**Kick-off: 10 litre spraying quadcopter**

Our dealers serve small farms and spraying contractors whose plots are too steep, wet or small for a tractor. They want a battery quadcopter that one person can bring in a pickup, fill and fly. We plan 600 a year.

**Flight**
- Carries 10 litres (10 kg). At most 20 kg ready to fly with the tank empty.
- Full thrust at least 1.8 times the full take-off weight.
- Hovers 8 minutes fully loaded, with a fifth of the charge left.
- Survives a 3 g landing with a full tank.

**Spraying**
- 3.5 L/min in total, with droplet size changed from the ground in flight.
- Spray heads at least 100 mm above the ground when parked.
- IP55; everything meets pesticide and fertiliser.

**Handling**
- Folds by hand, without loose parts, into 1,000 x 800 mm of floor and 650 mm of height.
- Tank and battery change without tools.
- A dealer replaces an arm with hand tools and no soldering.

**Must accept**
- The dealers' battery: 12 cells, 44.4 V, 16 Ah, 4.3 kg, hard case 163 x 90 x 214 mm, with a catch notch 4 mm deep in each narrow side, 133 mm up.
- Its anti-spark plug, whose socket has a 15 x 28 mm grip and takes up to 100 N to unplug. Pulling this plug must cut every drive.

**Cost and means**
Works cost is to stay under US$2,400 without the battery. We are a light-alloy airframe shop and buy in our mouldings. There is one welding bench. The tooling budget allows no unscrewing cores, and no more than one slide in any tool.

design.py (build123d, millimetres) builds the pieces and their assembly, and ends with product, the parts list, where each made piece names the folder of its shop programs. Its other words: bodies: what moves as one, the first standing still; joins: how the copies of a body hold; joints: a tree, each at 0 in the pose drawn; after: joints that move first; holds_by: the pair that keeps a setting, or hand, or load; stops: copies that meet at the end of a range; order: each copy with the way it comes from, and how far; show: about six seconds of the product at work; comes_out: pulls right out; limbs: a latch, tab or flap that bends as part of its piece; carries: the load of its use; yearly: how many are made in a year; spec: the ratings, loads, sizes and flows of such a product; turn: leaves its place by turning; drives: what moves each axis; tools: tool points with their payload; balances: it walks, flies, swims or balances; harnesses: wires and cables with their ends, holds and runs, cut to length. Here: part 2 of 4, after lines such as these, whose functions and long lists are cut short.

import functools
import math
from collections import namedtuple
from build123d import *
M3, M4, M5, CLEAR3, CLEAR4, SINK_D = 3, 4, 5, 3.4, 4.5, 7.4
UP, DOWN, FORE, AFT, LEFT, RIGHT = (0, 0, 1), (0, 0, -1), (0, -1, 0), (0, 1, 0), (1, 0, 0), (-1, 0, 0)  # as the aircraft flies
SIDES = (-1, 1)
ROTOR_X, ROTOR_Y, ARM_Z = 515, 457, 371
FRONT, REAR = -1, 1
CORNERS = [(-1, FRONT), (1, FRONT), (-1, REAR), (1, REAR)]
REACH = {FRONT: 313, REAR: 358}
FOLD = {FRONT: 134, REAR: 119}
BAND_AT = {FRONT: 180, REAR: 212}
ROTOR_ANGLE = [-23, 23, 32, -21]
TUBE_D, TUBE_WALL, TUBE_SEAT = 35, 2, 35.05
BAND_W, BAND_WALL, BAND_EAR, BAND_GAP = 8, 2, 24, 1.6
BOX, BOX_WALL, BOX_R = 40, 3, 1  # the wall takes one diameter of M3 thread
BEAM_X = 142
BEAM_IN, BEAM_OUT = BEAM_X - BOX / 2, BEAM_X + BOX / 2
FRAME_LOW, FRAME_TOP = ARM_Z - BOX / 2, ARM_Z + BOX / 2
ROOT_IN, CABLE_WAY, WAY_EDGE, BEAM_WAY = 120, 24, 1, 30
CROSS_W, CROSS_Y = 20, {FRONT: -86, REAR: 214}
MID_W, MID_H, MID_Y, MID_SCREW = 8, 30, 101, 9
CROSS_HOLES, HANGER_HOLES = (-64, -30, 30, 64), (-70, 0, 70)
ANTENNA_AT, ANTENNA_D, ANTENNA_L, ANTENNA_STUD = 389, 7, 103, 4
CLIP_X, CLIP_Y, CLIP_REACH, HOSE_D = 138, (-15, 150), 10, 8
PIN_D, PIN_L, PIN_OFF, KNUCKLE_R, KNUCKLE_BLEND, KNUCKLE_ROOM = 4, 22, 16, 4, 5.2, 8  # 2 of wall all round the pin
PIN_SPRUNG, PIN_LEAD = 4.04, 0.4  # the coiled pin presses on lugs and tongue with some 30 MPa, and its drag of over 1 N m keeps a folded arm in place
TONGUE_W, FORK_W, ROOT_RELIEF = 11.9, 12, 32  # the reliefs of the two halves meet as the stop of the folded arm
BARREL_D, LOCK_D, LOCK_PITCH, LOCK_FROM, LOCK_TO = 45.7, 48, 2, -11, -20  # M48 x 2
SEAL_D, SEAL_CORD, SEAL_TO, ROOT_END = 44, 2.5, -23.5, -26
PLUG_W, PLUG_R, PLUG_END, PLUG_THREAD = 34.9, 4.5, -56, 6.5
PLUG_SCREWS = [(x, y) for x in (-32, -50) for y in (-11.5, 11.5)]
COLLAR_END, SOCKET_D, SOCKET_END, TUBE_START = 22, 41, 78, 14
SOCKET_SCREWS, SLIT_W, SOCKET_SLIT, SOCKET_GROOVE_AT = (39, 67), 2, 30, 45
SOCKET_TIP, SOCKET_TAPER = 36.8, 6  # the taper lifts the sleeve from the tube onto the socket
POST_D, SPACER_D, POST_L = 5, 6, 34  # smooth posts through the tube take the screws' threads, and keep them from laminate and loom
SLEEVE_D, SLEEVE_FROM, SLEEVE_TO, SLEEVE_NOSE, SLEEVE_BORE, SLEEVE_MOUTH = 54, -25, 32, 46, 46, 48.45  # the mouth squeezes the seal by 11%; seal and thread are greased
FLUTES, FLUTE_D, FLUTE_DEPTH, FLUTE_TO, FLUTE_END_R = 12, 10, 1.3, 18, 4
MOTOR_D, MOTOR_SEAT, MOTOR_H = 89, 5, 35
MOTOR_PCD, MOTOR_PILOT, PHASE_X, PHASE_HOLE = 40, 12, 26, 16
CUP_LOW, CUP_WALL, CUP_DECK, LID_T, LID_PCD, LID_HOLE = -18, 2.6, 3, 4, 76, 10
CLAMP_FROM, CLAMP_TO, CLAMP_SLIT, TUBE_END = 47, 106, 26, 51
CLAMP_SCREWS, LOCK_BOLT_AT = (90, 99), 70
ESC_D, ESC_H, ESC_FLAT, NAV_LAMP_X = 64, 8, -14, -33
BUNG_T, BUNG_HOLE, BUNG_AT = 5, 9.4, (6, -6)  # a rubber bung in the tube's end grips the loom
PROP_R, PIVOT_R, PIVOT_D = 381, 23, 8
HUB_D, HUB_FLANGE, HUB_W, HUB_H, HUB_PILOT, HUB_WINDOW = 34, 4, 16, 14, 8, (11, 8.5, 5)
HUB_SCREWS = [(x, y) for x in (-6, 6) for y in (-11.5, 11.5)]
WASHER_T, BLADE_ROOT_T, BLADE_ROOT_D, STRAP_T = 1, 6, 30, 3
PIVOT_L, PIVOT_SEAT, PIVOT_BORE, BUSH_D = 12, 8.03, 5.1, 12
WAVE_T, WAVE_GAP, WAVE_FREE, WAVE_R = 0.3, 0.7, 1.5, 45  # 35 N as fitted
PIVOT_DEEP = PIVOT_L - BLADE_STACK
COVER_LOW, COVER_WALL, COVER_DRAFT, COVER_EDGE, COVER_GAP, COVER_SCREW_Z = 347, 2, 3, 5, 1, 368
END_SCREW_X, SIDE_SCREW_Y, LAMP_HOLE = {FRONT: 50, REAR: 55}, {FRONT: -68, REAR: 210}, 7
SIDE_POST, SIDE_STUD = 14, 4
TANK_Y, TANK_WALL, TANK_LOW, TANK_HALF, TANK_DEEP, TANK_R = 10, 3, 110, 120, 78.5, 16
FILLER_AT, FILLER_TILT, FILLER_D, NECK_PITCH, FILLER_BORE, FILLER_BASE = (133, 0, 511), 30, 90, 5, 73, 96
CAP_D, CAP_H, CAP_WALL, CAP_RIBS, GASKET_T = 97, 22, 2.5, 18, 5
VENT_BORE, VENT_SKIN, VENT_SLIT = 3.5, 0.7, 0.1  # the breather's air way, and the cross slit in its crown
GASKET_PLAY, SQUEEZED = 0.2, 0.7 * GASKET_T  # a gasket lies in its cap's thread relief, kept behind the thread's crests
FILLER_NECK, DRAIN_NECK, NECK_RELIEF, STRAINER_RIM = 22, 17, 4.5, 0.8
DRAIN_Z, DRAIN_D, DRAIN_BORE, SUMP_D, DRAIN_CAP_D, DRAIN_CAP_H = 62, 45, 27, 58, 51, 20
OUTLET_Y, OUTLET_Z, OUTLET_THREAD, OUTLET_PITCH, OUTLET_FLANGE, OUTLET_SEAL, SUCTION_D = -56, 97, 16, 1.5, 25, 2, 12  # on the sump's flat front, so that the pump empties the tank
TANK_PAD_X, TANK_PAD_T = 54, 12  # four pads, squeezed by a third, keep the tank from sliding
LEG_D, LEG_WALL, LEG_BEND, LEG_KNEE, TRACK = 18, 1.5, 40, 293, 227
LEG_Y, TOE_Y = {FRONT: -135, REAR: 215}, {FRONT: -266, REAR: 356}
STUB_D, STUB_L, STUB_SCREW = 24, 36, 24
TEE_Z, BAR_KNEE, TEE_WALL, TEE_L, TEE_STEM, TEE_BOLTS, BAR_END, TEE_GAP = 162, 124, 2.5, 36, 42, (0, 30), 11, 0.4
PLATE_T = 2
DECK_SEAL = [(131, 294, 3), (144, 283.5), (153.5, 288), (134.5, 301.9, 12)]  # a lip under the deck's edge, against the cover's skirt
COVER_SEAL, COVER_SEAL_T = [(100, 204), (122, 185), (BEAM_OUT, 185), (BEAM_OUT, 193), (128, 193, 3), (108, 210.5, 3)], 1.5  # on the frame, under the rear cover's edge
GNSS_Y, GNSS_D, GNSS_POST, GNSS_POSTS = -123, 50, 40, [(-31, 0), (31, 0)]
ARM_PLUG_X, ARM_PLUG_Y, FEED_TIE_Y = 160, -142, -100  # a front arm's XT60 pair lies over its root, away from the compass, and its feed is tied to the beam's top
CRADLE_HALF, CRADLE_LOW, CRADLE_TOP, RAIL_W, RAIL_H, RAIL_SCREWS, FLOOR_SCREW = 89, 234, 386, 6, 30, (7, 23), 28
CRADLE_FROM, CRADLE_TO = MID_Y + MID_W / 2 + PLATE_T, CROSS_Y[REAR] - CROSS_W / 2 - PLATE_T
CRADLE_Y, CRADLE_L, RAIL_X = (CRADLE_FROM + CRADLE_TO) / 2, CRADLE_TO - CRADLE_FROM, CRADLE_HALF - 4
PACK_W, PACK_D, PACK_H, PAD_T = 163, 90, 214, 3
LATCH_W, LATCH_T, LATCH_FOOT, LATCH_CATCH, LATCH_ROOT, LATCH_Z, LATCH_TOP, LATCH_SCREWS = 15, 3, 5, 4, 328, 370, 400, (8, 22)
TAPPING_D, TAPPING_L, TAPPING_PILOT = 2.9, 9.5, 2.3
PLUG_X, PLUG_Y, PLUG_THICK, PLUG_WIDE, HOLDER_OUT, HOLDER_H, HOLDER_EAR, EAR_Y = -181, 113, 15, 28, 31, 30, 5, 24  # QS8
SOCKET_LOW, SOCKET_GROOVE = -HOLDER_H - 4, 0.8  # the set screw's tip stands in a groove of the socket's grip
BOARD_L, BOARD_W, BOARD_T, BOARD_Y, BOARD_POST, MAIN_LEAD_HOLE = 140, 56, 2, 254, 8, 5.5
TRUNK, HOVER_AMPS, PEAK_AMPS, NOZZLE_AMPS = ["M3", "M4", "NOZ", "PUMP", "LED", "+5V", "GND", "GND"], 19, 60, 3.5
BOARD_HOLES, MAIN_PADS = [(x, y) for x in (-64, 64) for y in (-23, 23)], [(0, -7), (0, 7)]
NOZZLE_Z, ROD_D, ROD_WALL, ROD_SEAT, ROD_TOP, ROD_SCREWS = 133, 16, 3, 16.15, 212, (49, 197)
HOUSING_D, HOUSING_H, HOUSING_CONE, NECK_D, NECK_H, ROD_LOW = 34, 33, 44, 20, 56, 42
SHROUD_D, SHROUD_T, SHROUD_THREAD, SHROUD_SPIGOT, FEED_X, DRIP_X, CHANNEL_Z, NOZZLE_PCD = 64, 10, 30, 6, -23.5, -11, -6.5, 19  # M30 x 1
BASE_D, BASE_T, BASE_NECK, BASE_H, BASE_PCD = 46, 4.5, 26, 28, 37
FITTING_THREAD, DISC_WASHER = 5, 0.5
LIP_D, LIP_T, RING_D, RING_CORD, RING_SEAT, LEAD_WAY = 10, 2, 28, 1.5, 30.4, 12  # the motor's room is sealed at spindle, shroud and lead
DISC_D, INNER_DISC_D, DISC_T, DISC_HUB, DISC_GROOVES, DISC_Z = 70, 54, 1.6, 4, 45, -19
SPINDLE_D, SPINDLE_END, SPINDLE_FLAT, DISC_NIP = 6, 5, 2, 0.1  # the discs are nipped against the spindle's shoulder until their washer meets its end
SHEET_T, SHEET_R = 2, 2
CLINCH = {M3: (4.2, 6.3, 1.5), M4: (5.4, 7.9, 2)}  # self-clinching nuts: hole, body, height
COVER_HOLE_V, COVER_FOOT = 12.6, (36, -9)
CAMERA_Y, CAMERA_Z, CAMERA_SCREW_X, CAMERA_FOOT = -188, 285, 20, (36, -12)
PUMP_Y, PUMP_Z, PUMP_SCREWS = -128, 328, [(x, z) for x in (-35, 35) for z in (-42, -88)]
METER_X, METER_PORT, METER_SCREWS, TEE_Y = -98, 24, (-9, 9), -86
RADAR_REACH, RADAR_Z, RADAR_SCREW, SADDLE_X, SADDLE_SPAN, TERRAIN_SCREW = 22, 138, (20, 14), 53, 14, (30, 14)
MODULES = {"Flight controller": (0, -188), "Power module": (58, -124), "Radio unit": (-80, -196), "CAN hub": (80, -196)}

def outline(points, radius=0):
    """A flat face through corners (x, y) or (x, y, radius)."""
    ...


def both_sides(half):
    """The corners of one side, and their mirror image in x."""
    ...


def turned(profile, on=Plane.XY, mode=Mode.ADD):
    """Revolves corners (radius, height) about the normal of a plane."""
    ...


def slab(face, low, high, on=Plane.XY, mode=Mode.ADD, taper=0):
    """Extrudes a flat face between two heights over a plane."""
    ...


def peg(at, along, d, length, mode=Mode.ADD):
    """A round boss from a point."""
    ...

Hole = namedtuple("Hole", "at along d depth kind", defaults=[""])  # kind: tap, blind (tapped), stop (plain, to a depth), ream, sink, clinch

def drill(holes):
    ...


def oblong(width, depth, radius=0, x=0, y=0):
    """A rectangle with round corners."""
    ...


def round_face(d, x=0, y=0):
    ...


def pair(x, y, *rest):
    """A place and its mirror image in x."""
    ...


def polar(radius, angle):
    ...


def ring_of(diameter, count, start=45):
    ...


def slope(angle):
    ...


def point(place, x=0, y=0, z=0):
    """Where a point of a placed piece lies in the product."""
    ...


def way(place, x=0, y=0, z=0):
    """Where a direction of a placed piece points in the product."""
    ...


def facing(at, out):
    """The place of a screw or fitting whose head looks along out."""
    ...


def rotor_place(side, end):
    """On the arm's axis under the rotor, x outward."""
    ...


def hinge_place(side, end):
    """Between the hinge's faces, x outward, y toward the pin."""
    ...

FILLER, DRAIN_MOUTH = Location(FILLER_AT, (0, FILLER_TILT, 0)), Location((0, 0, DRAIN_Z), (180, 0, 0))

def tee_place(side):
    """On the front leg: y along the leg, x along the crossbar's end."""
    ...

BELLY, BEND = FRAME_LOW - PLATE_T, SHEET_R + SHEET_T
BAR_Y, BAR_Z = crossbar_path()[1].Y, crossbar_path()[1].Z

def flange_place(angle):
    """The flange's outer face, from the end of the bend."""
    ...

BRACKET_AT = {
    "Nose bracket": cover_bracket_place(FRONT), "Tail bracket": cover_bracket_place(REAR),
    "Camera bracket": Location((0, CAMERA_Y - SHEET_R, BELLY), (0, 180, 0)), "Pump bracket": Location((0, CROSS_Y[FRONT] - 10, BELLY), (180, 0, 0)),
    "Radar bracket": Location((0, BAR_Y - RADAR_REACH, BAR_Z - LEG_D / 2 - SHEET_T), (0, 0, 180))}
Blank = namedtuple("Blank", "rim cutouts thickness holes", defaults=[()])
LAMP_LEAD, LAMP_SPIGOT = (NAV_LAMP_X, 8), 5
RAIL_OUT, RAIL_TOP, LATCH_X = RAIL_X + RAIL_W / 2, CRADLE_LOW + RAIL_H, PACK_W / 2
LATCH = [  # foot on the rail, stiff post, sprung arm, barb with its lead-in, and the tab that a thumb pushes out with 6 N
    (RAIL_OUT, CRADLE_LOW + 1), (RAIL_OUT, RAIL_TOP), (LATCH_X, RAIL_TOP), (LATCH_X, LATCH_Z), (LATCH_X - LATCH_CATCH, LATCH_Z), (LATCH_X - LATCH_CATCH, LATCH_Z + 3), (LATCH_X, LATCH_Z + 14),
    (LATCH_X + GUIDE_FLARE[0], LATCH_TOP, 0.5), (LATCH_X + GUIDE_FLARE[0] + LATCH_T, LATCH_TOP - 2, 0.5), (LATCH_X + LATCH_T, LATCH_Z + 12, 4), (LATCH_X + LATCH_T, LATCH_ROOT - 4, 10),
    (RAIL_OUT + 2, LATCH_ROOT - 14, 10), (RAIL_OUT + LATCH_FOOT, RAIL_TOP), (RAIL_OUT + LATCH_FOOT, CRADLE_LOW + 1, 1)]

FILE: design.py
BLANKS = {
    "Mount lid": Blank(round_face(MOTOR_D - 2), [round_face(LID_HOLE), round_face(LAMP_SPIGOT, *LAMP_LEAD)], LID_T,
                       [*(Hole((*p, 0), UP, CLEAR3, LID_T, "sink") for p in ring_of(LID_PCD, 4)), *(Hole((*p, 0), UP, M3, LID_T, "tap") for p in ring_of(BASE_PCD, 4))]),
    "Propeller strap": Blank(oblong(2 * PIVOT_R + HUB_W, HUB_W, HUB_W / 2 - 0.5), [], STRAP_T, [Hole((s * PIVOT_R, 0, 0), UP, PIVOT_BORE, STRAP_T) for s in SIDES]),
    "Filler gasket": Blank(round_face(FILLER_D - GASKET_PLAY), [round_face(FILLER_BORE + 1)], GASKET_T),
    "Drain gasket": Blank(round_face(DRAIN_D - GASKET_PLAY), [round_face(DRAIN_BORE - 2)], GASKET_T),
    "Battery pad": Blank(oblong(PACK_W - 7, PACK_D - 4, 6), [], PAD_T),
    "Battery latch": Blank(outline(LATCH), [], LATCH_W, [Hole((RAIL_OUT + LATCH_FOOT, CRADLE_LOW + z, LATCH_W / 2), RIGHT, CLEAR3, LATCH_FOOT) for z in LATCH_SCREWS]),
    "Tank pad": Blank(oblong(18, 26, 3), [], TANK_PAD_T),
    "Loom bung": Blank(round_face(TUBE_D - 2 * TUBE_WALL + 0.6), [round_face(BUNG_HOLE, *BUNG_AT)], BUNG_T),
    "Deck seal": Blank(outline(both_sides(DECK_SEAL)), [], PLATE_T),
    "Cover seal": Blank(outline(both_sides(COVER_SEAL)), [], COVER_SEAL_T),
    "Damping pad": Blank(oblong(50, 66, 4), [], PAD_T)}


def blank(name):
    rim, cutouts, thickness, holes = BLANKS[name]
    with BuildPart() as part:
        slab(rim, 0, thickness)
        for cutout in cutouts:
            slab(cutout, 0, thickness, mode=Mode.SUBTRACT)
        if holes:
            drill(holes)
    return part.part


def make_mount_lid():
    return blank("Mount lid")


def make_propeller_strap():
    return blank("Propeller strap")


def make_filler_gasket():
    return blank("Filler gasket")


def make_drain_gasket():
    return blank("Drain gasket")


def make_battery_pad():
    return blank("Battery pad")


def make_battery_latch():
    return blank("Battery latch")


def make_tank_pad():
    return blank("Tank pad")


def make_loom_bung():
    return blank("Loom bung")


def make_deck_seal():
    return blank("Deck seal")


def make_cover_seal():
    return blank("Cover seal")


def make_damping_pad():
    return blank("Damping pad")


# ---------------------------------------------------------------- fold joint

def knuckle_line(out, end=FRONT):
    """The end of the root half (-1) or the socket half (1), seen along the pin: stop face, knuckle and relief."""
    relief = 180 - FOLD[end] - ROOT_RELIEF if out > 0 else ROOT_RELIEF
    swing = math.degrees(math.asin(KNUCKLE_BLEND / (KNUCKLE_R + KNUCKLE_BLEND)))
    run = KNUCKLE_BLEND / slope(swing)
    spots = [(PIN_OFF + 30, 270), (run, 270), (KNUCKLE_R, 270 - swing), (KNUCKLE_R, relief + swing), (run, relief), (36, relief)]
    spots = [Vector(out * x, PIN_OFF + y) for x, y in (polar(*s) for s in spots)]
    edges = [Edge.make_line(*spots[:2])]
    for spot in spots[2:5]:
        edges.append(Edge.make_tangent_arc(edges[-1] @ 1, edges[-1] % 1, spot))
    return [*edges, Edge.make_line(*spots[4:])]


def knuckle_waste(out, end=FRONT):
    line = knuckle_line(out, end)
    back = [line[-1] @ 1, Vector(-out * 20, 45), Vector(-out * 20, -30), line[0] @ 0]
    return Face(Wire([*line, *(Edge.make_line(a, b) for a, b in zip(back, back[1:]))]))


HINGE_ROOT_PROFILE = [  # radius, x
    (BARREL_D / 2, KNUCKLE_R + 0.5), (BARREL_D / 2, LOCK_FROM), (LOCK_D / 2, LOCK_FROM - 1.15), (LOCK_D / 2, LOCK_TO), (SEAL_D / 2, LOCK_TO),
    (SEAL_D / 2, SEAL_TO), (LOCK_D / 2, SEAL_TO), (LOCK_D / 2, PLUG_END)]
PLUG_HOLES = [Hole((x, y, s * PLUG_W / 2), (0, 0, -s), M4, PLUG_THREAD, "blind") for s in SIDES for x, y in PLUG_SCREWS]
PLUG_LEAD = 0.8


def pin_bore(length):
    """The pin's hole with a lead-in at each end."""
    r, h = PIN_D / 2, length / 2
    return turned([(0, -h), (r + PIN_LEAD, -h), (r, PIN_LEAD - h), (r, h - PIN_LEAD), (r + PIN_LEAD, h), (0, h)], Plane((0, PIN_OFF, 0)), Mode.SUBTRACT)


def make_hinge_root():
    with BuildPart() as half:
        turned([*HINGE_ROOT_PROFILE, (CABLE_WAY / 2 + WAY_EDGE, PLUG_END), (CABLE_WAY / 2, PLUG_END + WAY_EDGE), (CABLE_WAY / 2, KNUCKLE_R + 0.5)], Plane.YZ)
        with BuildPart(mode=Mode.INTERSECT) as square:
            slab(oblong(PLUG_W, PLUG_W, PLUG_R), PLUG_END, ROOT_END, Plane.YZ)
            chamfer(square.edges().group_by(Axis.X)[0], PLUG_LEAD)
            slab(oblong(60, 60), ROOT_END, 10, Plane.YZ)
        slab(knuckle_waste(-1), -30, 30, mode=Mode.SUBTRACT)
        slab(oblong(2 * KNUCKLE_ROOM, 30, y=15), -FORK_W / 2, FORK_W / 2, mode=Mode.SUBTRACT)
        drill([((0, PIN_OFF, s * PIN_L / 2), (0, 0, s), 2 * KNUCKLE_ROOM, 20) for s in SIDES])
        pin_bore(PIN_L)
        drill(PLUG_HOLES)
    return half.part


def pinch_holes(places):
    """For countersunk screws from both sides into a post: they draw the slit socket's jaws onto the tube."""
    return [Hole((x, s * SOCKET_D / 2, 0), (0, -s, 0), CLEAR3, 4, "sink") for x in places for s in SIDES]


HINGE_SOCKET_PROFILE = [(SOCKET_TIP / 2, SOCKET_END), (SOCKET_D / 2, SOCKET_END - SOCKET_TAPER), (SOCKET_D / 2, COLLAR_END), (BARREL_D / 2 - 0.4, COLLAR_END), (BARREL_D / 2, COLLAR_END - 0.4), (BARREL_D / 2, -KNUCKLE_R - 0.5)]
HINGE_SOCKET_BORE = [(TUBE_SEAT / 2 + 0.4, SOCKET_END), (TUBE_SEAT / 2, SOCKET_END - 0.6), (TUBE_SEAT / 2, TUBE_START), (CABLE_WAY / 2 + WAY_EDGE, TUBE_START), (CABLE_WAY / 2, TUBE_START - WAY_EDGE)]


def socket_half(end):
    r = SOCKET_D / 2
    with BuildPart() as half:
        turned([*HINGE_SOCKET_PROFILE, (CABLE_WAY / 2, -KNUCKLE_R - 0.5), *HINGE_SOCKET_BORE[::-1]], Plane.YZ)
        turned([(r - 0.5, SOCKET_GROOVE_AT), (r + 1, SOCKET_GROOVE_AT), (r + 1, SOCKET_GROOVE_AT + 1), (r - 0.5, SOCKET_GROOVE_AT + 1)], Plane.YZ, Mode.SUBTRACT)
        slab(knuckle_waste(1, end), -30, 30, mode=Mode.SUBTRACT)
        drill([((0, PIN_OFF, s * TONGUE_W / 2), (0, 0, s), 2 * KNUCKLE_ROOM, 20) for s in SIDES])
        with BuildSketch(), Locations((SOCKET_END, 0)):
            SlotCenterToCenter(2 * (SOCKET_END - SOCKET_SLIT), SLIT_W)
        extrude(amount=30, both=True, mode=Mode.SUBTRACT)
        pin_bore(TONGUE_W)
        drill(pinch_holes(SOCKET_SCREWS))
    return half.part


def make_hinge_socket():
    return socket_half(FRONT)


def make_rear_hinge_socket():
    return socket_half(REAR)


SLEEVE_PROFILE = [(SLEEVE_NOSE / 2, SLEEVE_TO), (SLEEVE_D / 2, COLLAR_END + 1), (SLEEVE_D / 2, SLEEVE_FROM + 1), (SLEEVE_D / 2 - 1, SLEEVE_FROM)]
SLEEVE_GUIDE, GUIDE_LEAD, SLEEVE_RELIEF = SOCKET_D + 0.2, 0.6, (LOCK_D + 0.4, LOCK_FROM + 1, LOCK_FROM + 5)


def make_lock_sleeve():
    relief, first, last = SLEEVE_RELIEF
    inside = [(SLEEVE_MOUTH + 1.2, SLEEVE_FROM), (SLEEVE_MOUTH, SLEEVE_FROM + 1.2), (SLEEVE_MOUTH, LOCK_TO), (LOCK_D, LOCK_TO), (LOCK_D, first), (relief, first), (relief, last),
              (SLEEVE_BORE, last), (SLEEVE_BORE, COLLAR_END), (SLEEVE_GUIDE + 2 * GUIDE_LEAD, COLLAR_END), (SLEEVE_GUIDE, COLLAR_END + GUIDE_LEAD), (SLEEVE_GUIDE, SLEEVE_TO)]
    with BuildPart() as sleeve:
        turned([*SLEEVE_PROFILE, *((d / 2, z) for d, z in inside)])
        for spot in ring_of(SLEEVE_D + FLUTE_D - 2 * FLUTE_DEPTH, FLUTES, 15):
            turned([(0, SLEEVE_FROM), (FLUTE_D / 2, SLEEVE_FROM), (FLUTE_D / 2, FLUTE_TO, FLUTE_END_R), (0, FLUTE_TO)], Plane((*spot, 0), x_dir=(*spot, 0)), Mode.SUBTRACT)
    return sleeve.part


def tube_posts(end):
    return [x - REACH[end] for x in SOCKET_SCREWS] + [-x for x in CLAMP_SCREWS]


def tube_holes(end):
    return [Hole((x, -TUBE_D / 2, 0), AFT, POST_D + 0.1, TUBE_D) for x in tube_posts(end)] + [Hole((-LOCK_BOLT_AT, 0, TUBE_D / 2), DOWN, SPACER_D + 0.1, TUBE_D)]


def arm_tube(end):
    with BuildPart() as tube:
        with BuildSketch(Plane.YZ.offset(TUBE_START - REACH[end])):
            Circle(TUBE_D / 2)
            Circle(TUBE_D / 2 - TUBE_WALL, mode=Mode.SUBTRACT)
        extrude(amount=REACH[end] - TUBE_START - TUBE_END)
        drill(tube_holes(end))
    return tube.part


def make_front_arm_tube():
    return arm_tube(FRONT)


def make_rear_arm_tube():
    return arm_tube(REAR)


BAND_JAW = BAND_GAP / 2 + 2.5
BAND_HOLE = Hole((0, -BAND_JAW - 1, -BAND_EAR), AFT, CLEAR3, 2 * BAND_JAW + 2)


def make_arm_band(drilled=True):
    r, h, lean = TUBE_D / 2, BAND_W / 2, 0.05
    with BuildPart() as band:
        turned([(r, 0), (r + lean, -h), (r + BAND_WALL - lean, -h), (r + BAND_WALL, 0), (r + BAND_WALL - lean, h), (r + lean, h)], Plane.YZ)
        for s in SIDES:
            slab(oblong(2 * BAND_JAW, 9, y=0.8 - BAND_EAR), 0, s * h, Plane.YZ, taper=0.6)
            slab(oblong(BAND_GAP, 20, y=-BAND_EAR), 0, s * h, Plane.YZ, Mode.SUBTRACT, taper=-0.6)
        if drilled:
            drill([BAND_HOLE])
    return band.part


# ---------------------------------------------------------------- motor mount and hub

MOUNT_ROOM = [(0, CUP_LOW), (MOTOR_D / 2 - 0.5 - CUP_WALL, CUP_LOW), (MOTOR_D / 2 - 1.3 - CUP_WALL, MOTOR_SEAT - CUP_DECK, 1.5), (0, MOTOR_SEAT - CUP_DECK)]
LID_THREAD = 7.5


def mount_window():
    """The cable way from the tube into the cup."""
    return extrude(Plane.YZ.offset(-TUBE_END - 1) * outline(both_sides([(14, -13.5, 11), (14, 1.6, 3)])), 18, taper=1.5)


def mount_casting(stock=0):
    r, window = MOTOR_D / 2, mount_window()
    with BuildPart() as mount:
        peg((-CLAMP_FROM - 3, 0, 0), LEFT, SOCKET_D, 18)
        slab(oblong(200, 100), CUP_LOW, MOTOR_SEAT - 0.5, mode=Mode.INTERSECT)
        turned([(0, -CLAMP_FROM), (SOCKET_D / 2, -CLAMP_FROM - 1), (SOCKET_D / 2, -CLAMP_TO), (0, -CLAMP_TO)], Plane.YZ)
        turned([(0, CUP_LOW), (r - 0.5, CUP_LOW), (r, 0), (r - 0.2, MOTOR_SEAT + stock), (0, MOTOR_SEAT + stock)])
        turned(MOUNT_ROOM, mode=Mode.SUBTRACT)
        for spot in ring_of(LID_PCD, 4):
            turned([(0, CUP_LOW), (3.8, CUP_LOW), (4.6, MOTOR_SEAT - 1), (0, MOTOR_SEAT - 1)], Plane((*spot, 0)))
        add(window, mode=Mode.SUBTRACT)
    return mount.part


def make_motor_mount():
    casting = mount_casting()
    with BuildPart() as mount:
        add(casting)
        turned([(0, -TUBE_END), (TUBE_SEAT / 2, -TUBE_END), (TUBE_SEAT / 2, 0.6 - CLAMP_TO), (TUBE_SEAT / 2 + 0.6, -CLAMP_TO), (0, -CLAMP_TO)], Plane.YZ, Mode.SUBTRACT)
        with BuildSketch(), Locations((-CLAMP_TO, 0)):
            SlotCenterToCenter(2 * CLAMP_SLIT, SLIT_W)
        extrude(amount=30, both=True, mode=Mode.SUBTRACT)
        drill([((*p, MOTOR_SEAT), DOWN, d, CUP_DECK) for p, d in [((0, 0), MOTOR_PILOT), ((PHASE_X, 0), PHASE_HOLE), *((p, CLEAR4) for p in ring_of(MOTOR_PCD, 4))]])
        drill([((*p, CUP_LOW), UP, M3, LID_THREAD, "blind") for p in ring_of(LID_PCD, 4)])
        drill([((-LOCK_BOLT_AT, 0, SOCKET_D / 2), DOWN, 4.1, SOCKET_D), *pinch_holes(-x for x in CLAMP_SCREWS)])
    return mount.part


def hub_faces():
    """The hub's bar, and its foot: bar and flange together."""
    with BuildSketch() as foot:
        bar = SlotCenterToCenter(2 * PIVOT_R, HUB_W).face()
        Circle(HUB_D / 2)
        fillet([v for v in foot.vertices() if abs(v.X) < HUB_D / 2 and abs(abs(v.Y) - HUB_W / 2) < 0.01], 4.5)
    return bar, foot.face()


HUB_WINDOWS = [Hole((s * HUB_WINDOW[0], -HUB_W / 2, HUB_WINDOW[1]), AFT, HUB_WINDOW[2], HUB_W) for s in SIDES]


def make_propeller_hub():
    bar, foot = hub_faces()
    with BuildPart() as hub:
        slab(foot, 0, HUB_FLANGE)
        slab(bar, 0, HUB_H)
        drill([((0, 0, 0), UP, HUB_PILOT, HUB_H), *(((s * PIVOT_R, 0, 0), UP, M5, HUB_H) for s in SIDES), *(((*p, 0), UP, CLEAR3, HUB_FLANGE) for p in HUB_SCREWS), *HUB_WINDOWS])
        drill([((s * PIVOT_R, 0, HUB_H), DOWN, PIVOT_SEAT, PIVOT_DEEP) for s in SIDES])
    return hub.part


# ---------------------------------------------------------------- nozzle

BASE_TOP = ARM_Z + CUP_LOW - LID_T - NOZZLE_Z
BASE_PROFILE = [(BASE_NECK / 2 - 1, -BASE_H), (BASE_NECK / 2, 1 - BASE_H), (BASE_NECK / 2, -BASE_T), (BASE_D / 2, -BASE_T), (BASE_D / 2, 0)]
BASE_BORE = [(ROD_SEAT / 2 + 0.5, -BASE_H), (ROD_SEAT / 2, 0.5 - BASE_H), (ROD_SEAT / 2, ROD_TOP - BASE_TOP), (6, ROD_TOP - BASE_TOP)]
BASE_HOLES = [Hole((*p, 0), DOWN, CLEAR3, BASE_T) for p in ring_of(BASE_PCD, 4)] + [Hole((BASE_NECK / 2, 0, ROD_SCREWS[1] - BASE_TOP), RIGHT, CLEAR3, BASE_NECK)]
ROD_HOLES = [Hole((s * ROD_D / 2, 0, z), (-s, 0, 0), M3, 4, "tap") for s in SIDES for z in ROD_SCREWS]
HOUSING_PROFILE = [(NECK_D / 2 - 0.5, NECK_H), (NECK_D / 2, NECK_H - 0.5), (NECK_D / 2, HOUSING_CONE), (HOUSING_D / 2, HOUSING_H), (HOUSING_D / 2, 0)]
HOUSING_SEAT = [(ROD_SEAT / 2 + 0.5, NECK_H), (ROD_SEAT / 2, NECK_H - 0.5), (ROD_SEAT / 2, ROD_LOW), (LEAD_WAY / 2, ROD_LOW)]
HOUSING_HOLE = Hole((NECK_D / 2, 0, ROD_SCREWS[0]), RIGHT, CLEAR3, NECK_D)
HOUSING_THREAD = SHROUD_SPIGOT + 2
SHROUD_PROFILE = [(SHROUD_THREAD / 2 - 0.6, SHROUD_SPIGOT), (SHROUD_THREAD / 2, SHROUD_SPIGOT - 0.6), (SHROUD_THREAD / 2, 0), (SHROUD_D / 2 - 2.5, 0), (SHROUD_D / 2, -2.5), (SHROUD_D / 2, -SHROUD_T)]
SHROUD_RELIEF = (RING_D, 2)
HOUSING_MOUTH = [(RING_SEAT / 2 + 0.3, 0), (RING_SEAT / 2, 0.5), (RING_SEAT / 2, SHROUD_RELIEF[1])]
SHROUD_HOLES = [Hole((-SHROUD_D / 2, 0, CHANNEL_Z), LEFT, 2.5, SHROUD_D / 2 + DRIP_X, "stop"), Hole((-SHROUD_D / 2, 0, CHANNEL_Z), LEFT, M3, 5, "blind"), Hole((FEED_X, 0, 0), DOWN, M5, FITTING_THREAD + 1.2, "blind"),
                Hole((DRIP_X, 0, -SHROUD_T), UP, 3, SHROUD_T + CHANNEL_Z, "stop"), *(Hole((0, s * NOZZLE_PCD / 2, -SHROUD_T), UP, CLEAR3, SHROUD_T + SHROUD_SPIGOT, "sink") for s in SIDES)]


def make_nozzle_base():
    with BuildPart() as base:
        turned([*BASE_PROFILE, (BASE_BORE[-1][0], 0), *BASE_BORE[::-1]])
        drill(BASE_HOLES)
    return base.part


def make_nozzle_rod():
    with BuildPart() as rod:
        with BuildSketch(Plane.XY.offset(ROD_LOW)):
            Circle(ROD_D / 2)
            Circle(ROD_D / 2 - ROD_WALL, mode=Mode.SUBTRACT)
        extrude(amount=ROD_TOP - ROD_LOW)
        drill(ROD_HOLES)
    return rod.part


def make_nozzle_housing():
    r = SHROUD_THREAD / 2
    with BuildPart() as housing:
        turned([*HOUSING_PROFILE, *HOUSING_MOUTH, (r, SHROUD_RELIEF[1]), (r, HOUSING_THREAD), (r - 0.5, HOUSING_THREAD), (r - 0.5, HOUSING_H), (HOUSING_SEAT[-1][0], HOUSING_H), *HOUSING_SEAT[::-1]])
        drill([HOUSING_HOLE])
    return housing.part


def make_nozzle_shroud():
    """Carries the motor, and hands its heat to the liquid in the feed channel."""
    relief, width = SHROUD_RELIEF
    with BuildPart() as shroud:
        turned([*SHROUD_PROFILE, (LIP_D / 2, -SHROUD_T), (LIP_D / 2, LIP_T - SHROUD_T), (SPINDLE_D / 2 + 0.5, LIP_T - SHROUD_T), (SPINDLE_D / 2 + 0.5, SHROUD_SPIGOT)])
        turned([(relief / 2, 0), (SHROUD_THREAD, 0), (SHROUD_THREAD, width), (relief / 2, width)], mode=Mode.SUBTRACT)
        drill(SHROUD_HOLES)
    return shroud.part


def spindle_face(play=0):
    """The nozzle shaft's end with its flat."""
    return (round_face(SPINDLE_END + play) - oblong(4, 8, x=SPINDLE_FLAT + play / 2 + 2)).face()


def spray_disc(diameter, teeth):
    r, rib_end = diameter / 2, diameter / 2 - (4 if teeth else 0.6)
    with BuildPart() as disc:
        turned([(0, 0), (r, 0), (r - 0.1, DISC_T), (4.6, DISC_T), (4.5, DISC_HUB), (0, DISC_HUB)])
        with Locations((0, 0, DISC_T + 0.4)), PolarLocations((15 + rib_end) / 2, DISC_GROOVES):
            Box(rib_end - 15, 1, 0.8)
        if teeth:
            with Locations((0, 0, DISC_T + teeth / 2)), PolarLocations(r - 1.4, DISC_GROOVES, 4):
                Cone(1, 0.7, teeth)
        slab(spindle_face(0.1), 0, DISC_HUB, mode=Mode.SUBTRACT)
    return disc.part


def make_outer_disc():
    return spray_disc(DISC_D, 5.5)


def make_inner_disc():
    return spray_disc(INNER_DISC_D, 0)


# ---------------------------------------------------------------- standard parts

def hexagon(flats):
    return outline(ring_of(flats / polar(1, 30)[0], 6, 0))

@functools.cache
def screw(name):
    """ISO 4762 cap, ISO 7380 button, ISO 10642 countersunk and ISO 4026 set screws."""
    norm, size = name.split()
    d, length = (int(v) for v in size[1:].split("x"))
    r, key = d / 2, {3: 2, 4: 2.5, 5: 3.5}[d]
    if norm == "ISO4762":
        h = {3: 2.75, 4: 3.5, 5: 4.25}[d]
        head, key = [(r, 0), (h, 0), (h, 0.9 * d), (0.9 * h, d), (0, d)], key + 0.5
    elif norm == "ISO7380":
        head = [(r, 0), (0.95 * d, 0), (0.95 * d, 0.08 * d), (0.76 * d, 0.34 * d), (0.42 * d, 0.55 * d), (0, 0.55 * d)]
    elif norm == "ISO10642":
        head = [(r, -0.62 * d), (1.12 * d, 0), (0, 0)]
    else:
        head, key = [(r, 0), (0, 0)], r
    with BuildPart() as part:
        turned([(0, -length), (0.76 * r, -length), (r, 0.12 * d - length), *head])
        slab(hexagon(key), head[-1][1] - 0.4 * d, head[-1][1], mode=Mode.SUBTRACT)
    return part.part


def make_guide_screw():
    r = TAPPING_D / 2
    with BuildPart() as part:
        turned([(0, -TAPPING_L), (0.3, -TAPPING_L), (r, 2.3 - TAPPING_L), (r, 0), (2.75, 0), (2.75, 1.4), (1.8, 2.4), (0, 2.4)])
        for size in ((2.8, 0.7), (0.7, 2.8)):
            slab(oblong(*size), 1.1, 2.4, mode=Mode.SUBTRACT)
    return part.part


@functools.cache
def lock_nut(d):
    """ISO 10511."""
    flats = {3: 5.5, 4: 7}[d]
    with BuildPart() as nut:
        slab(hexagon(flats), 0, 0.8 * d)
        turned([(0, 0.8 * d), (0.47 * flats, 0.8 * d), (0.4 * flats, d + 1), (0, d + 1)])
        drill([((0, 0, 0), UP, d, d + 1)])
    return nut.part


def clinch_nut(d):
    shank, body, height = CLINCH[d]
    with BuildPart() as nut:
        turned([(d / 2, -0.9), (shank / 2 + 0.01, -0.9), (shank / 2 + 0.01, 0), (body / 2, 0), (body / 2, height), (d / 2, height)])
    return nut.part


def spacer(outside, bore, length):
    with BuildPart() as part:
        turned([(bore / 2, 0), (outside / 2, 0), (outside / 2, length), (bore / 2, length)])
    return part.part


def hex_post(length):
    with BuildPart() as post:
        slab(hexagon(5.5), 0, length)
        drill([((0, 0, 0), UP, M3, length)])
    return post.part


def make_rear_cover_spacer():
    with BuildPart() as post:
        slab(hexagon(5.5), 0, SIDE_POST)
        peg((0, 0, 0), DOWN, M3, SIDE_STUD)
        drill([((0, 0, SIDE_POST), DOWN, M3, 7)])
    return post.part


def grommet(hole, bore, sheet=PLATE_T):
    r = hole / 2
    with BuildPart() as part:
        turned([(bore / 2, -1.5), (r + 0.9, -1.5), (r + 0.9, 0), (r, 0), (r, sheet), (r + 1.8, sheet), (r + 1.8, sheet + 1.5), (bore / 2, sheet + 1.5)])
    return part.part


def liner(hole, length):
    """A flanged rubber grommet, tight in its hole."""
    r = hole / 2
    with BuildPart() as part:
        turned([(r - 1.2, -1), (r + 1.5, -1), (r + 1.5, 0), (r + 0.15, 0), (r + 0.15, length), (r - 1.2, length)])
    return part.part


def make_hinge_pin():
    r, bore = PIN_SPRUNG / 2, 1
    with BuildPart() as pin:
        turned([(bore, 0), (r - 0.2, 0), (r, 1), (r, PIN_L - 1), (r - 0.2, PIN_L), (bore, PIN_L)])
    return pin.part


def o_ring(bore, cord):
    with BuildPart() as ring:
        Torus((bore + cord) / 2, cord / 2)
    return ring.part


def make_spindle_seal():
    """Its lip looks down, toward the liquid."""
    r, lip = LIP_D / 2 + 0.05, SPINDLE_D / 2 - 0.03
    with BuildPart() as seal:
        turned([(r, 0), (r, LIP_T), (lip + 0.4, LIP_T), (lip, 0.6), (lip, 0.3), (lip + 0.5, 0.3), (lip + 0.9, 1.3), (r - 0.7, 1.3), (r - 0.7, 0)])
    return seal.part


def make_lead_seal():
    """Its rib is squeezed by an eighth."""
    r = LEAD_WAY / 2
    with BuildPart() as seal:
        turned([(1.8, 0), (r - 0.3, 0), (r + 0.6, 2.5), (r + 0.6, 3.5), (r - 0.3, 6), (1.8, 6)])
    return seal.part


def make_wave_washer():
    with BuildPart() as washer:
        peg((0, -HUB_W / 2, WAVE_R), AFT, 2 * WAVE_R, HUB_W)
        peg((0, -HUB_W / 2, WAVE_R), AFT, 2 * (WAVE_R - WAVE_T), HUB_W, Mode.SUBTRACT)
        slab((round_face(HUB_W - 1) - round_face(PIVOT_D + 0.4)).face(), -1, WAVE_FREE, mode=Mode.INTERSECT)
    return washer.part


def make_blade_bush():
    with BuildPart() as bush:
        Cylinder(BUSH_D / 2, BLADE_ROOT_T)
        Cylinder(PIVOT_D / 2 + 0.03, BLADE_ROOT_T, mode=Mode.SUBTRACT)
    return bush.part


CLIP_T, CLIP_EYE = 2.4, HOSE_D / 2 + 1.2


def make_hose_clip():
    with BuildPart() as clip:
        slab(oblong(CLIP_REACH + 3.5, 8, x=CLIP_REACH / 2 - 1.75), 0, CLIP_T)
        peg((CLIP_REACH, -4, CLIP_EYE), AFT, 2 * CLIP_EYE - 0.1, 8)
        drill([((CLIP_REACH, -4, CLIP_EYE), AFT, HOSE_D, 8), ((0, 0, 0), UP, 3.2, CLIP_T)])
    return clip.part


TIE_H = 9


def make_tie_mount():
    with BuildPart() as mount:
        slab(oblong(13, 13, 1.5), 0, 1.2)
        slab(oblong(8, 6), 1.2, TIE_H)
        slab(oblong(4.6, 8), TIE_H - 4, TIE_H - 1.5, mode=Mode.SUBTRACT)
    return mount.part


# ---------------------------------------------------------------- bought units

STATOR_D, STATOR_LOW, STATOR_H, STATOR_TEETH, MAGNETS, SHAFT_D, BEARING_D, BEARING_W, BEARINGS_AT = 81, 8, 20, 36, 40, 12, 24, 6, (3, 23)


def make_motor_stator():
    """Base, bearing tube and the wound 81 x 20 stack."""
    low, high = BEARINGS_AT
    seat = [(BEARING_D / 2, high + BEARING_W), (BEARING_D / 2, high), (10.5, high), (10.5, low + BEARING_W), (BEARING_D / 2, low + BEARING_W), (BEARING_D / 2, 1), (0, 1)]
    with BuildPart() as stator:
        turned([(0, -2), (MOTOR_PILOT / 2 - 0.02, -2), (MOTOR_PILOT / 2 - 0.02, 0), (42, 0), (42, 2), (24, 2), (24, 7.5), (15, 7.5), (15, 16), (28, 16), (28, STATOR_LOW), (31, STATOR_LOW),
                (31, STATOR_LOW + STATOR_H), (28, STATOR_LOW + STATOR_H), (28, 19), (15, 19), (15, high + BEARING_W), *seat])
        with Locations((0, 0, STATOR_LOW + STATOR_H / 2)):
            with PolarLocations(34.7, STATOR_TEETH):
                Box(8.4, 4.8, STATOR_H + 3)
            with PolarLocations(STATOR_D / 2 - 0.9, STATOR_TEETH):
                Box(1.6, 5.6, STATOR_H)
        drill([((*p, 0), UP, M4, 7) for p in ring_of(MOTOR_PCD, 4)])
    return stator.part


def make_motor_bell():
    """Bell, magnets and shaft."""
    r, shaft, top = MOTOR_D / 2, SHAFT_D / 2 - 0.02, BEARINGS_AT[1] + BEARING_W
    with BuildPart() as bell:
        turned([(0, 1.6), (7.5, 1.6), (7.5, BEARINGS_AT[0] - 0.05), (shaft, BEARINGS_AT[0] - 0.05), (shaft, top), (7.5, top), (7.5, top + 0.5), (18, top + 0.5), (22, MOTOR_H - 2.5), (r - 1.6, MOTOR_H - 3.5),
                (r - 1.6, 1.2), (r, 1.2), (r, MOTOR_H - 6), (r - 0.5, MOTOR_H - 5.5), (r, MOTOR_H - 5), (r, MOTOR_H - 2), (r - 3, MOTOR_H), (HUB_PILOT / 2 - 0.02, MOTOR_H), (HUB_PILOT / 2 - 0.02, MOTOR_H + 3.5),
                (HUB_PILOT / 2 - 0.5, MOTOR_H + 4), (0, MOTOR_H + 4)])
        with Locations((0, 0, STATOR_LOW + STATOR_H / 2)), PolarLocations(STATOR_D / 2 + 1.6, MAGNETS):
            Box(2.2, 5, STATOR_H)
        drill([((*p, MOTOR_H), DOWN, M3, 5) for p in HUB_SCREWS])
    return bell.part


def make_motor_bearing():
    """6901, sealed."""
    with BuildPart() as bearing:
        add(spacer(BEARING_D, SHAFT_D, BEARING_W))
        for z in (0, BEARING_W):
            turned([(7.6, z - 0.4), (10.4, z - 0.4), (10.4, z + 0.4), (7.6, z + 0.4)], mode=Mode.SUBTRACT)
    return bearing.part


def make_speed_controller():
    with BuildPart() as esc:
        with BuildSketch():
            Circle(ESC_D / 2)
            Circle(LID_HOLE / 2 + 2, mode=Mode.SUBTRACT)
            add(oblong(40, 80, x=ESC_FLAT - 20), mode=Mode.SUBTRACT)
        extrude(amount=ESC_H)
        for y in (-24, 24):
            peg((-9, y, ESC_H + 3), LEFT, 8, 18)
    return esc.part


def make_arm_lamp():
    """Its lead leaves through a spigot that lines the hole in the lid."""
    with BuildPart() as lamp:
        slab(oblong(16, 24, 6), 0, -7)
        fillet(lamp.edges().group_by(Axis.Z)[0], 4)
        peg((0, LAMP_LEAD[1], 0), UP, LAMP_SPIGOT - 0.4, LID_T + 1)
    return lamp.part


NOZZLE_MOTOR_H = 26


def make_nozzle_motor():
    with BuildPart() as case:
        turned([(SPINDLE_D / 2 + 0.03, 0), (14, 0), (14, NOZZLE_MOTOR_H), (0, NOZZLE_MOTOR_H), (0, 23), (SPINDLE_D / 2 + 0.03, 23), (SPINDLE_D / 2 + 0.03, 19), (7, 19), (7, 5), (SPINDLE_D / 2 + 0.03, 5)])
        drill([((0, s * NOZZLE_PCD / 2, 0), UP, M3, 8) for s in SIDES])
    return case.part


def make_nozzle_spindle():
    low = DISC_Z - SHROUD_SPIGOT
    with BuildPart() as spindle:
        turned([(0, low + 2 * DISC_HUB), (SPINDLE_D / 2, low + 2 * DISC_HUB), (SPINDLE_D / 2, 5.05), (6.6, 5.05), (6.6, 18.95), (SPINDLE_D / 2, 18.95), (SPINDLE_D / 2, 22.5), (0, 22.5)])
        slab(spindle_face(), low + DISC_NIP, low + 2 * DISC_HUB)
        drill([((0, 0, low), UP, M3, 7.5)])
    return spindle.part


def push_port(at, along, d=13):
    """The mouth of a push-in fitting, with its release collar."""
    return turned([(0, -14), (d / 2, -14), (d / 2, -3), (d / 2 - 1.5, -3), (d / 2 - 1.5, -1.5), (d / 2, -1.5), (d / 2, 0), (d / 5, 0), (d / 5, -PORT_DEEP), (0, -PORT_DEEP)], Plane(at, z_dir=along))


PORT_DEEP, FITTING_H, COUPLING_L, TEE_ARM, ELBOW_OUT, ELBOW_UP, OUTLET_SHANK, OUTLET_NUT = 12, 24, 38, 18, 16, 24, 14, 8


def make_nozzle_fitting():
    with BuildPart() as fitting:
        peg((0, 0, 0), DOWN, M5, FITTING_THREAD)
        slab(Rot(0, 0, 30) * hexagon(11), 0, FITTING_H - 14)
        push_port((0, 0, FITTING_H), UP, 12.4)
        drill([((0, 0, -FITTING_THREAD), UP, 2.8, FITTING_H)])
    return fitting.part


def make_hose_coupling():
    with BuildPart() as coupling:
        peg((-6, 0, 0), LEFT, 10, 12)
        for s in SIDES:
            push_port((s * COUPLING_L / 2, 0, 0), (s, 0, 0))
        drill([((-COUPLING_L / 2, 0, 0), LEFT, 5, COUPLING_L)])
    return coupling.part


def make_hose_tee():
    """Its stem plugs into the flow meter's outlet."""
    stem = TEE_Y - PUMP_Y - METER_PORT + PORT_DEEP
    with BuildPart() as tee:
        slab(oblong(10, 21, y=-3.5), -7, 7)
        for along in (LEFT, RIGHT):
            push_port(Vector(along) * TEE_ARM, along)
        peg((0, 0, 0), FORE, HOSE_D + 0.04, stem)
        drill([((-TEE_ARM, 0, 0), LEFT, 5, 2 * TEE_ARM), ((0, 0, 0), FORE, 4.6, stem)])
    return tee.part


def make_tank_outlet():
    """A bulkhead elbow; y = 0 is the tank's wall, on which its flange squeezes the seal by a fifth."""
    r, seat, flange = OUTLET_THREAD / 2, 0.8 * OUTLET_SEAL, OUTLET_FLANGE / 2
    with BuildPart() as elbow:
        turned([(0, -OUTLET_SHANK), (r - 1, -OUTLET_SHANK), (r, 1 - OUTLET_SHANK), (r, seat), (flange, seat), (flange, seat + 3.5), (7, seat + 3.5), (7, ELBOW_OUT + 7, 3), (0, ELBOW_OUT + 7)], Plane.XZ)
        peg((0, -ELBOW_OUT, 0), UP, 12, 11)
        push_port((0, -ELBOW_OUT, ELBOW_UP), UP, 17)
        drill([((0, OUTLET_SHANK, 0), FORE, 9, ELBOW_OUT + OUTLET_SHANK + 4), ((0, -ELBOW_OUT, 0), UP, 6.8, ELBOW_UP)])
    return elbow.part


def make_outlet_nut():
    with BuildPart() as nut:
        slab(hexagon(22), 0, OUTLET_NUT)
        drill([((0, 0, 0), UP, OUTLET_THREAD, OUTLET_NUT)])
    return nut.part


def make_filler_strainer():
    r = FILLER_BORE / 2
    with BuildPart() as basket:
        turned([(0, -50), (r - 14, -50), (r - 0.6, -8), (r - 0.6, 0), (r + 1.5, 0), (r + 1.5, STRAINER_RIM), (r - 2, STRAINER_RIM), (r - 2, -8), (r - 14.6, -49.2), (0, -49.2)])
        drill([((*p, -50), UP, 6, 1) for p in [(0, 0), *ring_of(18, 6), *ring_of(36, 12)]])
    return basket.part


def make_cap_vent():
    """The slit crown lets air in as the pump empties the tank, and out when the sun warms it; it stays shut against slosh."""
    r, crown = VENT_BORE / 2, CAP_WALL + 2.5
    with BuildPart() as vent:
        turned([(r, -2.5), (2.6, -2.5), (3.5, 0), (3, 0), (3, CAP_WALL), (7, CAP_WALL), (6, CAP_WALL + 2), (0, crown), (0, crown - VENT_SKIN), (r, crown - VENT_SKIN)])
        for turn in (0, 90):
            slab(Rot(0, 0, turn) * oblong(VENT_BORE - VENT_SLIT, VENT_SLIT), CAP_WALL, crown, mode=Mode.SUBTRACT)
    return vent.part


PUMP_BACK, PUMP_IN, PUMP_OUT = CROSS_Y[FRONT] - 10 - BEND - PUMP_Y, (50, 0, -26), (-40, -22, 0)


def make_pump():
    """Head with its ports above, motor below, on a foot plate."""
    with BuildPart() as pump:
        slab(oblong(64, 52, 10), -12, 16)
        slab(oblong(60, 50, 12), -30, -12)
        turned([(0, -107), (19, -107), (22, -104), (22, -30), (0, -30)])
        slab(oblong(84, 60, 6, y=-65), -PUMP_BACK, 3 - PUMP_BACK, Plane.XZ)
        slab(oblong(26, 56, y=-65), -PUMP_BACK, -15, Plane.XZ)
        peg((-30, 0, 0), RIGHT, 15, -PUMP_OUT[0] - 23)
        peg((PUMP_OUT[0], 0, 0), FORE, 11, 9)
        push_port(PUMP_OUT, FORE)
        peg((30, 0, 0), LEFT, 16, PUMP_IN[0] - 22)
        peg((PUMP_IN[0], 0, 0), DOWN, 13, 13)
        push_port(PUMP_IN, DOWN, 17)
        drill([((x, PUMP_BACK, z), FORE, CLEAR4, 3) for x, z in PUMP_SCREWS])
    return pump.part


def make_flow_meter():
    with BuildPart() as meter:
        peg((0, 0, -10), UP, 28, 22)
        slab(oblong(12, 27, 4), 12, BELLY - PUMP_Z)
        for along in (FORE, AFT):
            push_port(Vector(along) * METER_PORT, along)
        drill([((0, METER_PORT, 0), FORE, HOSE_D, PORT_DEEP), *(((0, y, BELLY - PUMP_Z), DOWN, M3, 8) for y in METER_SCREWS)])
    return meter.part


def make_camera():
    """The lens between its two lamps; y = 0 is its back."""
    with BuildPart() as camera:
        slab(oblong(102, 32, 14), 0, 32, Plane.XZ)
        fillet(camera.edges().group_by(Axis.Y)[0], 3)
        slab(oblong(40, 36, 5), 0, 34, Plane.XZ)
        turned([(0, 35.5), (6, 35), (7, 37), (10, 37), (11, 34), (0, 34)], Plane.XZ)
        drill([*(((x, -32, -2), AFT, 18, 2) for x in (-34, 34)), *(((s * CAMERA_SCREW_X, 0, 0), FORE, M3, 8) for s in SIDES)])
    return camera.part


def make_camera_lamp():
    with BuildPart() as lens:
        turned([(0, 0), (9, 0), (9, 4, 2.5), (0, 4.5)], Plane.XZ)
    return lens.part


RADAR_HOLE_Z = BAR_Z - LEG_D / 2 + SHEET_R + RADAR_SCREW[1] + 12 - RADAR_Z


def make_front_radar():
    with BuildPart() as radar:
        slab(oblong(66, 76, 4), 0, 6, Plane.XZ)
        slab(oblong(64, 74, 4), 6, 16, Plane.XZ)
        fillet(radar.edges().group_by(Axis.Y)[0], 2)
        drill([((s * RADAR_SCREW[0], 0, RADAR_HOLE_Z), FORE, M3, 8) for s in SIDES])
    return radar.part


def make_terrain_radar():
    with BuildPart() as radar:
        slab(oblong(92, 56, 5, y=6), 0, -12)
        slab(oblong(88, 52, 5, y=6), -12, -24)
        fillet(radar.edges().group_by(Axis.Z)[0], 3)
        drill([((x, y, 0), DOWN, M3, 8) for x, y in pair(*TERRAIN_SCREW)])
    return radar.part


def make_antenna():
    r = ANTENNA_D / 2
    with BuildPart() as whip:
        turned([(0, -ANTENNA_L), (r - 0.5, -ANTENNA_L, 2), (r, -22), (r + 1, -20), (r + 1, 0), (ANTENNA_STUD / 2, 0), (ANTENNA_STUD / 2, 4), (0, 4)])
        slab(hexagon(10), -3, 0)
    return whip.part


PACK_LEAD = facing((4 - PACK_W / 2, -8, PACK_H - 14), (-4, -1, 3))


def make_battery():
    notch = LATCH_Z - CRADLE_LOW - PAD_T
    with BuildPart() as pack:
        slab(oblong(PACK_W, PACK_D, 3), 0, PACK_H)
        fillet(pack.edges().filter_by(Axis.Z, reverse=True), 2)
        for s in SIDES:
            slab(oblong(PACK_W - 24, 4, y=s * PACK_D / 2), 22, PACK_H - 40, mode=Mode.SUBTRACT)
            slab(oblong(2 * LATCH_CATCH, 30, x=s * PACK_W / 2), notch, notch + 18, mode=Mode.SUBTRACT)
        slab(oblong(84, 60, 4), PACK_H - 1, PACK_H, mode=Mode.SUBTRACT)
        for s in SIDES:
            slab(oblong(18, 30, 3, s * 64), PACK_H, PACK_H + 6)
        with BuildSketch(Plane.XZ):
            SlotArc(Edge.make_three_point_arc((-62, PACK_H + 3), (0, PACK_H + 19), (62, PACK_H + 3)), 3)
        extrude(amount=10, both=True)
        peg((0, 20, PACK_H - 1), UP, 11, 1.5)
        peg(point(PACK_LEAD, z=-6), way(PACK_LEAD, z=1), 18, 26)
    return pack.part


def make_battery_socket():
    """z = 0 is the top of its holder."""
    with BuildPart() as socket:
        slab(oblong(PLUG_THICK, PLUG_WIDE, 4.5), SOCKET_LOW, 0)
        slab(oblong(PLUG_THICK + 3, PLUG_WIDE + 3, 5), 0, 6)
        slab(oblong(PLUG_THICK - 4, PLUG_WIDE - 4, 3), -8, 6, mode=Mode.SUBTRACT)
        slab(oblong(2 * SOCKET_GROOVE, PLUG_WIDE, x=-PLUG_THICK / 2), -HOLDER_H / 2 - 2.1, -HOLDER_H / 2 + 2.1, mode=Mode.SUBTRACT)
    return socket.part


def make_battery_plug():
    with BuildPart() as plug:
        slab(oblong(PLUG_THICK - 3.96, PLUG_WIDE - 3.96, 3), -7, 6)
        slab(oblong(PLUG_THICK + 1, PLUG_WIDE + 1, 4.5), 6, 28)
        for z in (10, 16, 22):
            slab(oblong(PLUG_THICK + 3, PLUG_WIDE + 3, 5), z, z + 3)
    return plug.part


BOOT_TOP = 44


def make_plug_boot():
    with BuildPart() as boot:
        loft([Plane.XY.offset(28) * oblong(PLUG_THICK + 1, PLUG_WIDE + 1, 4.5), Plane.XY.offset(BOOT_TOP) * oblong(PLUG_THICK + 1, 18, 7)])
    return boot.part


def module(width, depth, height, sockets=()):
    """A cased electronic unit, with sockets (x, y, pins) for JST GH plugs in its lid."""
    with BuildPart() as case:
        slab(oblong(width, depth, 4), 0, height)
        chamfer(case.edges().group_by(Axis.Z)[-1], 1)
        for x, y, pins in sockets:
            slab(oblong(4.6, 1.25 * pins + 1.8, 0, x, y), height - 3.5, height, mode=Mode.SUBTRACT)
    return case.part


MODULE_H = 15
FC_PORTS = {"trunk": (-19, 22, len(TRUNK)), "M1": (-19, 2, 2), "radio": (-19, -18, 5), "power": (19, 22, 6), "M2": (19, 2, 2), "hub": (19, -18, 4), "gnss": (0, 8, 7), "meter": (0, -14, 3)}
HUB_PORTS = {"front": (-8, 12, 4), "terrain": (8, 12, 4)}
RADIO_PORTS = {"camera": (10, 12, 6)}


def make_flight_controller():
    return module(54, 70, MODULE_H, FC_PORTS.values())


def make_power_module():
    return module(34, 40, MODULE_H)


def make_radio_unit():
    return module(44, 54, MODULE_H, RADIO_PORTS.values())


def make_can_hub():
    return module(40, 50, MODULE_H, HUB_PORTS.values())


def make_satellite_receiver():
    with BuildPart() as puck:
        turned([(0, 0), (GNSS_D / 2, 0), (GNSS_D / 2, 13, 5), (0, 15)])
    return puck.part


def make_status_lamp():
    """z = 0 lies on the bracket; the lens looks through it."""
    with BuildPart() as lamp:
        slab(oblong(34, 12, 4), 0, 3)
        slab(oblong(18, 12, 2), 3, 7)
        peg((0, 0, 0), DOWN, LAMP_HOLE - 1, SHEET_T - 0.2)
    return lamp.part


def make_distribution_board():
    with BuildPart() as board:
        slab(oblong(BOARD_L, BOARD_W), 0, BOARD_T)
        drill([*(((*p, 0), UP, 3.2, BOARD_T) for p in BOARD_HOLES), *(((*p, 0), UP, MAIN_LEAD_HOLE, BOARD_T) for p in MAIN_PADS)])
    return board.part


# ---------------------------------------------------------------- where the copies stand

FLIP, ALONG_X = Rot(180, 0, 0), Plane.YZ.location
ROTORS, HINGES = [rotor_place(*c) for c in CORNERS], [hinge_place(*c) for c in CORNERS]
HANDS = [side * end for side, end in CORNERS]
HUBS = [Location((s * ROTOR_X, e * ROTOR_Y, ARM_Z + MOTOR_SEAT + MOTOR_H), (0, 0, a)) for (s, e), a in zip(CORNERS, ROTOR_ANGLE)]
PIVOTS = [hub * Rot(0, 0, a) * Pos(PIVOT_R, 0, HUB_H) for hub in HUBS for a in (0, 180)]
BANDS = [p * Pos(-BAND_AT[end], 0, 0) for p, (_, end) in zip(ROTORS, CORNERS)]
NOZZLES = [Location((s * ROTOR_X, ROTOR_Y, NOZZLE_Z), (0, 0, 90 - 90 * s)) for s in SIDES]
RODS = [p * Pos(0, 0, NOZZLE_Z - ARM_Z) for p in ROTORS[2:]]
TANK = Pos(0, TANK_Y, 0)
DRAIN = TANK * DRAIN_MOUTH
PACK = Pos(0, CRADLE_Y, CRADLE_LOW + PAD_T)
SOCKET = Pos(PLUG_X, PLUG_Y, ARM_Z + HOLDER_H / 2)
PUMP, PUMP_FEET = Pos(0, PUMP_Y, PUMP_Z), pair(CROSS_HOLES[2], CROSS_Y[FRONT])
BOARD = Pos(0, BOARD_Y, FRAME_LOW + BOARD_POST)
UNDER_BAR = Pos(0, BAR_Y, BAR_Z - LEG_D / 2)
STATUS = BRACKET_AT["Tail bracket"] * flange_place(90 + COVER_DRAFT) * Pos(0, COVER_HOLE_V, SHEET_T)
SUNK = (SINK_D - 2.24 * M3) / 2
COUPLING_AT, COUPLING_DROP, MAIN_LEAD_Z = 122, 31, 314
ARM_CLIPS = [p * Plane((0, BAND_JAW, -BAND_EAR), x_dir=DOWN, z_dir=AFT).location for p in BANDS[2:]]
BEAM_CLIPS = [Plane((s * CLIP_X, y, FRAME_LOW), x_dir=(s, 0, 0), z_dir=DOWN).location for s in SIDES for y in CLIP_Y]
TIES = {  # at the roots' mouths, by the plugs of flight controller and board, on the cradle, and behind the front arms' plugs
    **{(name, s): Pos(s * (ROOT_IN - 8), y, FRAME_LOW) for name, y in (("rear beam", BOARD_Y - 11), ("rear arm", BOARD_Y + 5), ("front beam", -123), ("front arm", -139)) for s in SIDES},
    ("controller", -1): Pos(-56, -130, FRAME_LOW),
    **{("board", s): Pos(s * 78, CROSS_Y[REAR] + 3.5, FRAME_TOP) for s in SIDES},
    ("cradle", -1): Plane((6.5 - CRADLE_HALF, CRADLE_TO + PLATE_T, MAIN_LEAD_Z), x_dir=UP, z_dir=AFT).location,
    **{("arm plug", s): Pos(s * BEAM_X, FEED_TIE_Y, FRAME_TOP) for s in SIDES}}

AT = {
    **{name: [place] for name, place in BRACKET_AT.items()},
    **{name: [Pos(x, y, FRAME_LOW + PAD_T * (name == "Flight controller"))] for name, (x, y) in MODULES.items()},
    **{name: [Pos()] for name in ("Front cover", "Rear cover", "Right leg", "Left leg", "Crossbar")},
    "Right beam": [Pos(-BEAM_X, 0, ARM_Z)], "Left beam": [Pos(BEAM_X, 0, ARM_Z)],
    "Cross member": [Pos(0, y, ARM_Z) for y in CROSS_Y.values()],
    "Right front root": HINGES[:1], "Left front root": HINGES[1:2], "Rear root": HINGES[2:],
    "Leg socket": [Pos(s * BEAM_X, LEG_Y[e], FRAME_LOW) for s, e in CORNERS],
    "Leg bolt": [facing((s * (BEAM_X + STUB_D / 2), LEG_Y[e], FRAME_LOW - STUB_SCREW), (s, 0, 0)) for s, e in CORNERS],
    "Leg nut": [facing((s * (BEAM_X - STUB_D / 2), LEG_Y[e], FRAME_LOW - STUB_SCREW), (-s, 0, 0)) for s, e in CORNERS],
    "Tee half": [tee_place(s) * Rot(a, 0, 0) for s in SIDES for a in (0, 180)],
    "Tee bolt": [tee_place(s) * Rot(90 - 90 * s, 0, 0) * FLIP * Pos(x, 0, LEG_D / 2 + TEE_WALL + 0.5) for s in SIDES for x in TEE_BOLTS],
    "Tee nut": [tee_place(s) * Rot(90 - 90 * s, 0, 0) * Pos(x, 0, LEG_D / 2 + TEE_WALL + 0.5) * Rot(0, 0, 30) for s in SIDES for x in TEE_BOLTS],
    "Saddle": [UNDER_BAR * Pos(s * SADDLE_X, 0, 0) for s in SIDES],
    "Saddle screw": [UNDER_BAR * Pos(s * SADDLE_X, k * SADDLE_SPAN, 4) for s in SIDES for k in SIDES],
    "Front radar": [Pos(0, BAR_Y - RADAR_REACH - BEND, RADAR_Z)], "Terrain radar": [UNDER_BAR * Pos(0, 0, -SHEET_T)],
    "Radar screw": [*(facing(p, AFT) for p in pair(RADAR_SCREW[0], BAR_Y - RADAR_REACH - SHEET_R, RADAR_Z + RADAR_HOLE_Z)), *(UNDER_BAR * Pos(*p) for p in pair(*TERRAIN_SCREW))],
    "Middle bar": [Pos(0, MID_Y, ARM_Z)],
    "Bar screw": [facing((s * (BEAM_IN + BOX_WALL), MID_Y, ARM_Z + k * MID_SCREW), (s, 0, 0)) for s, k in CORNERS],
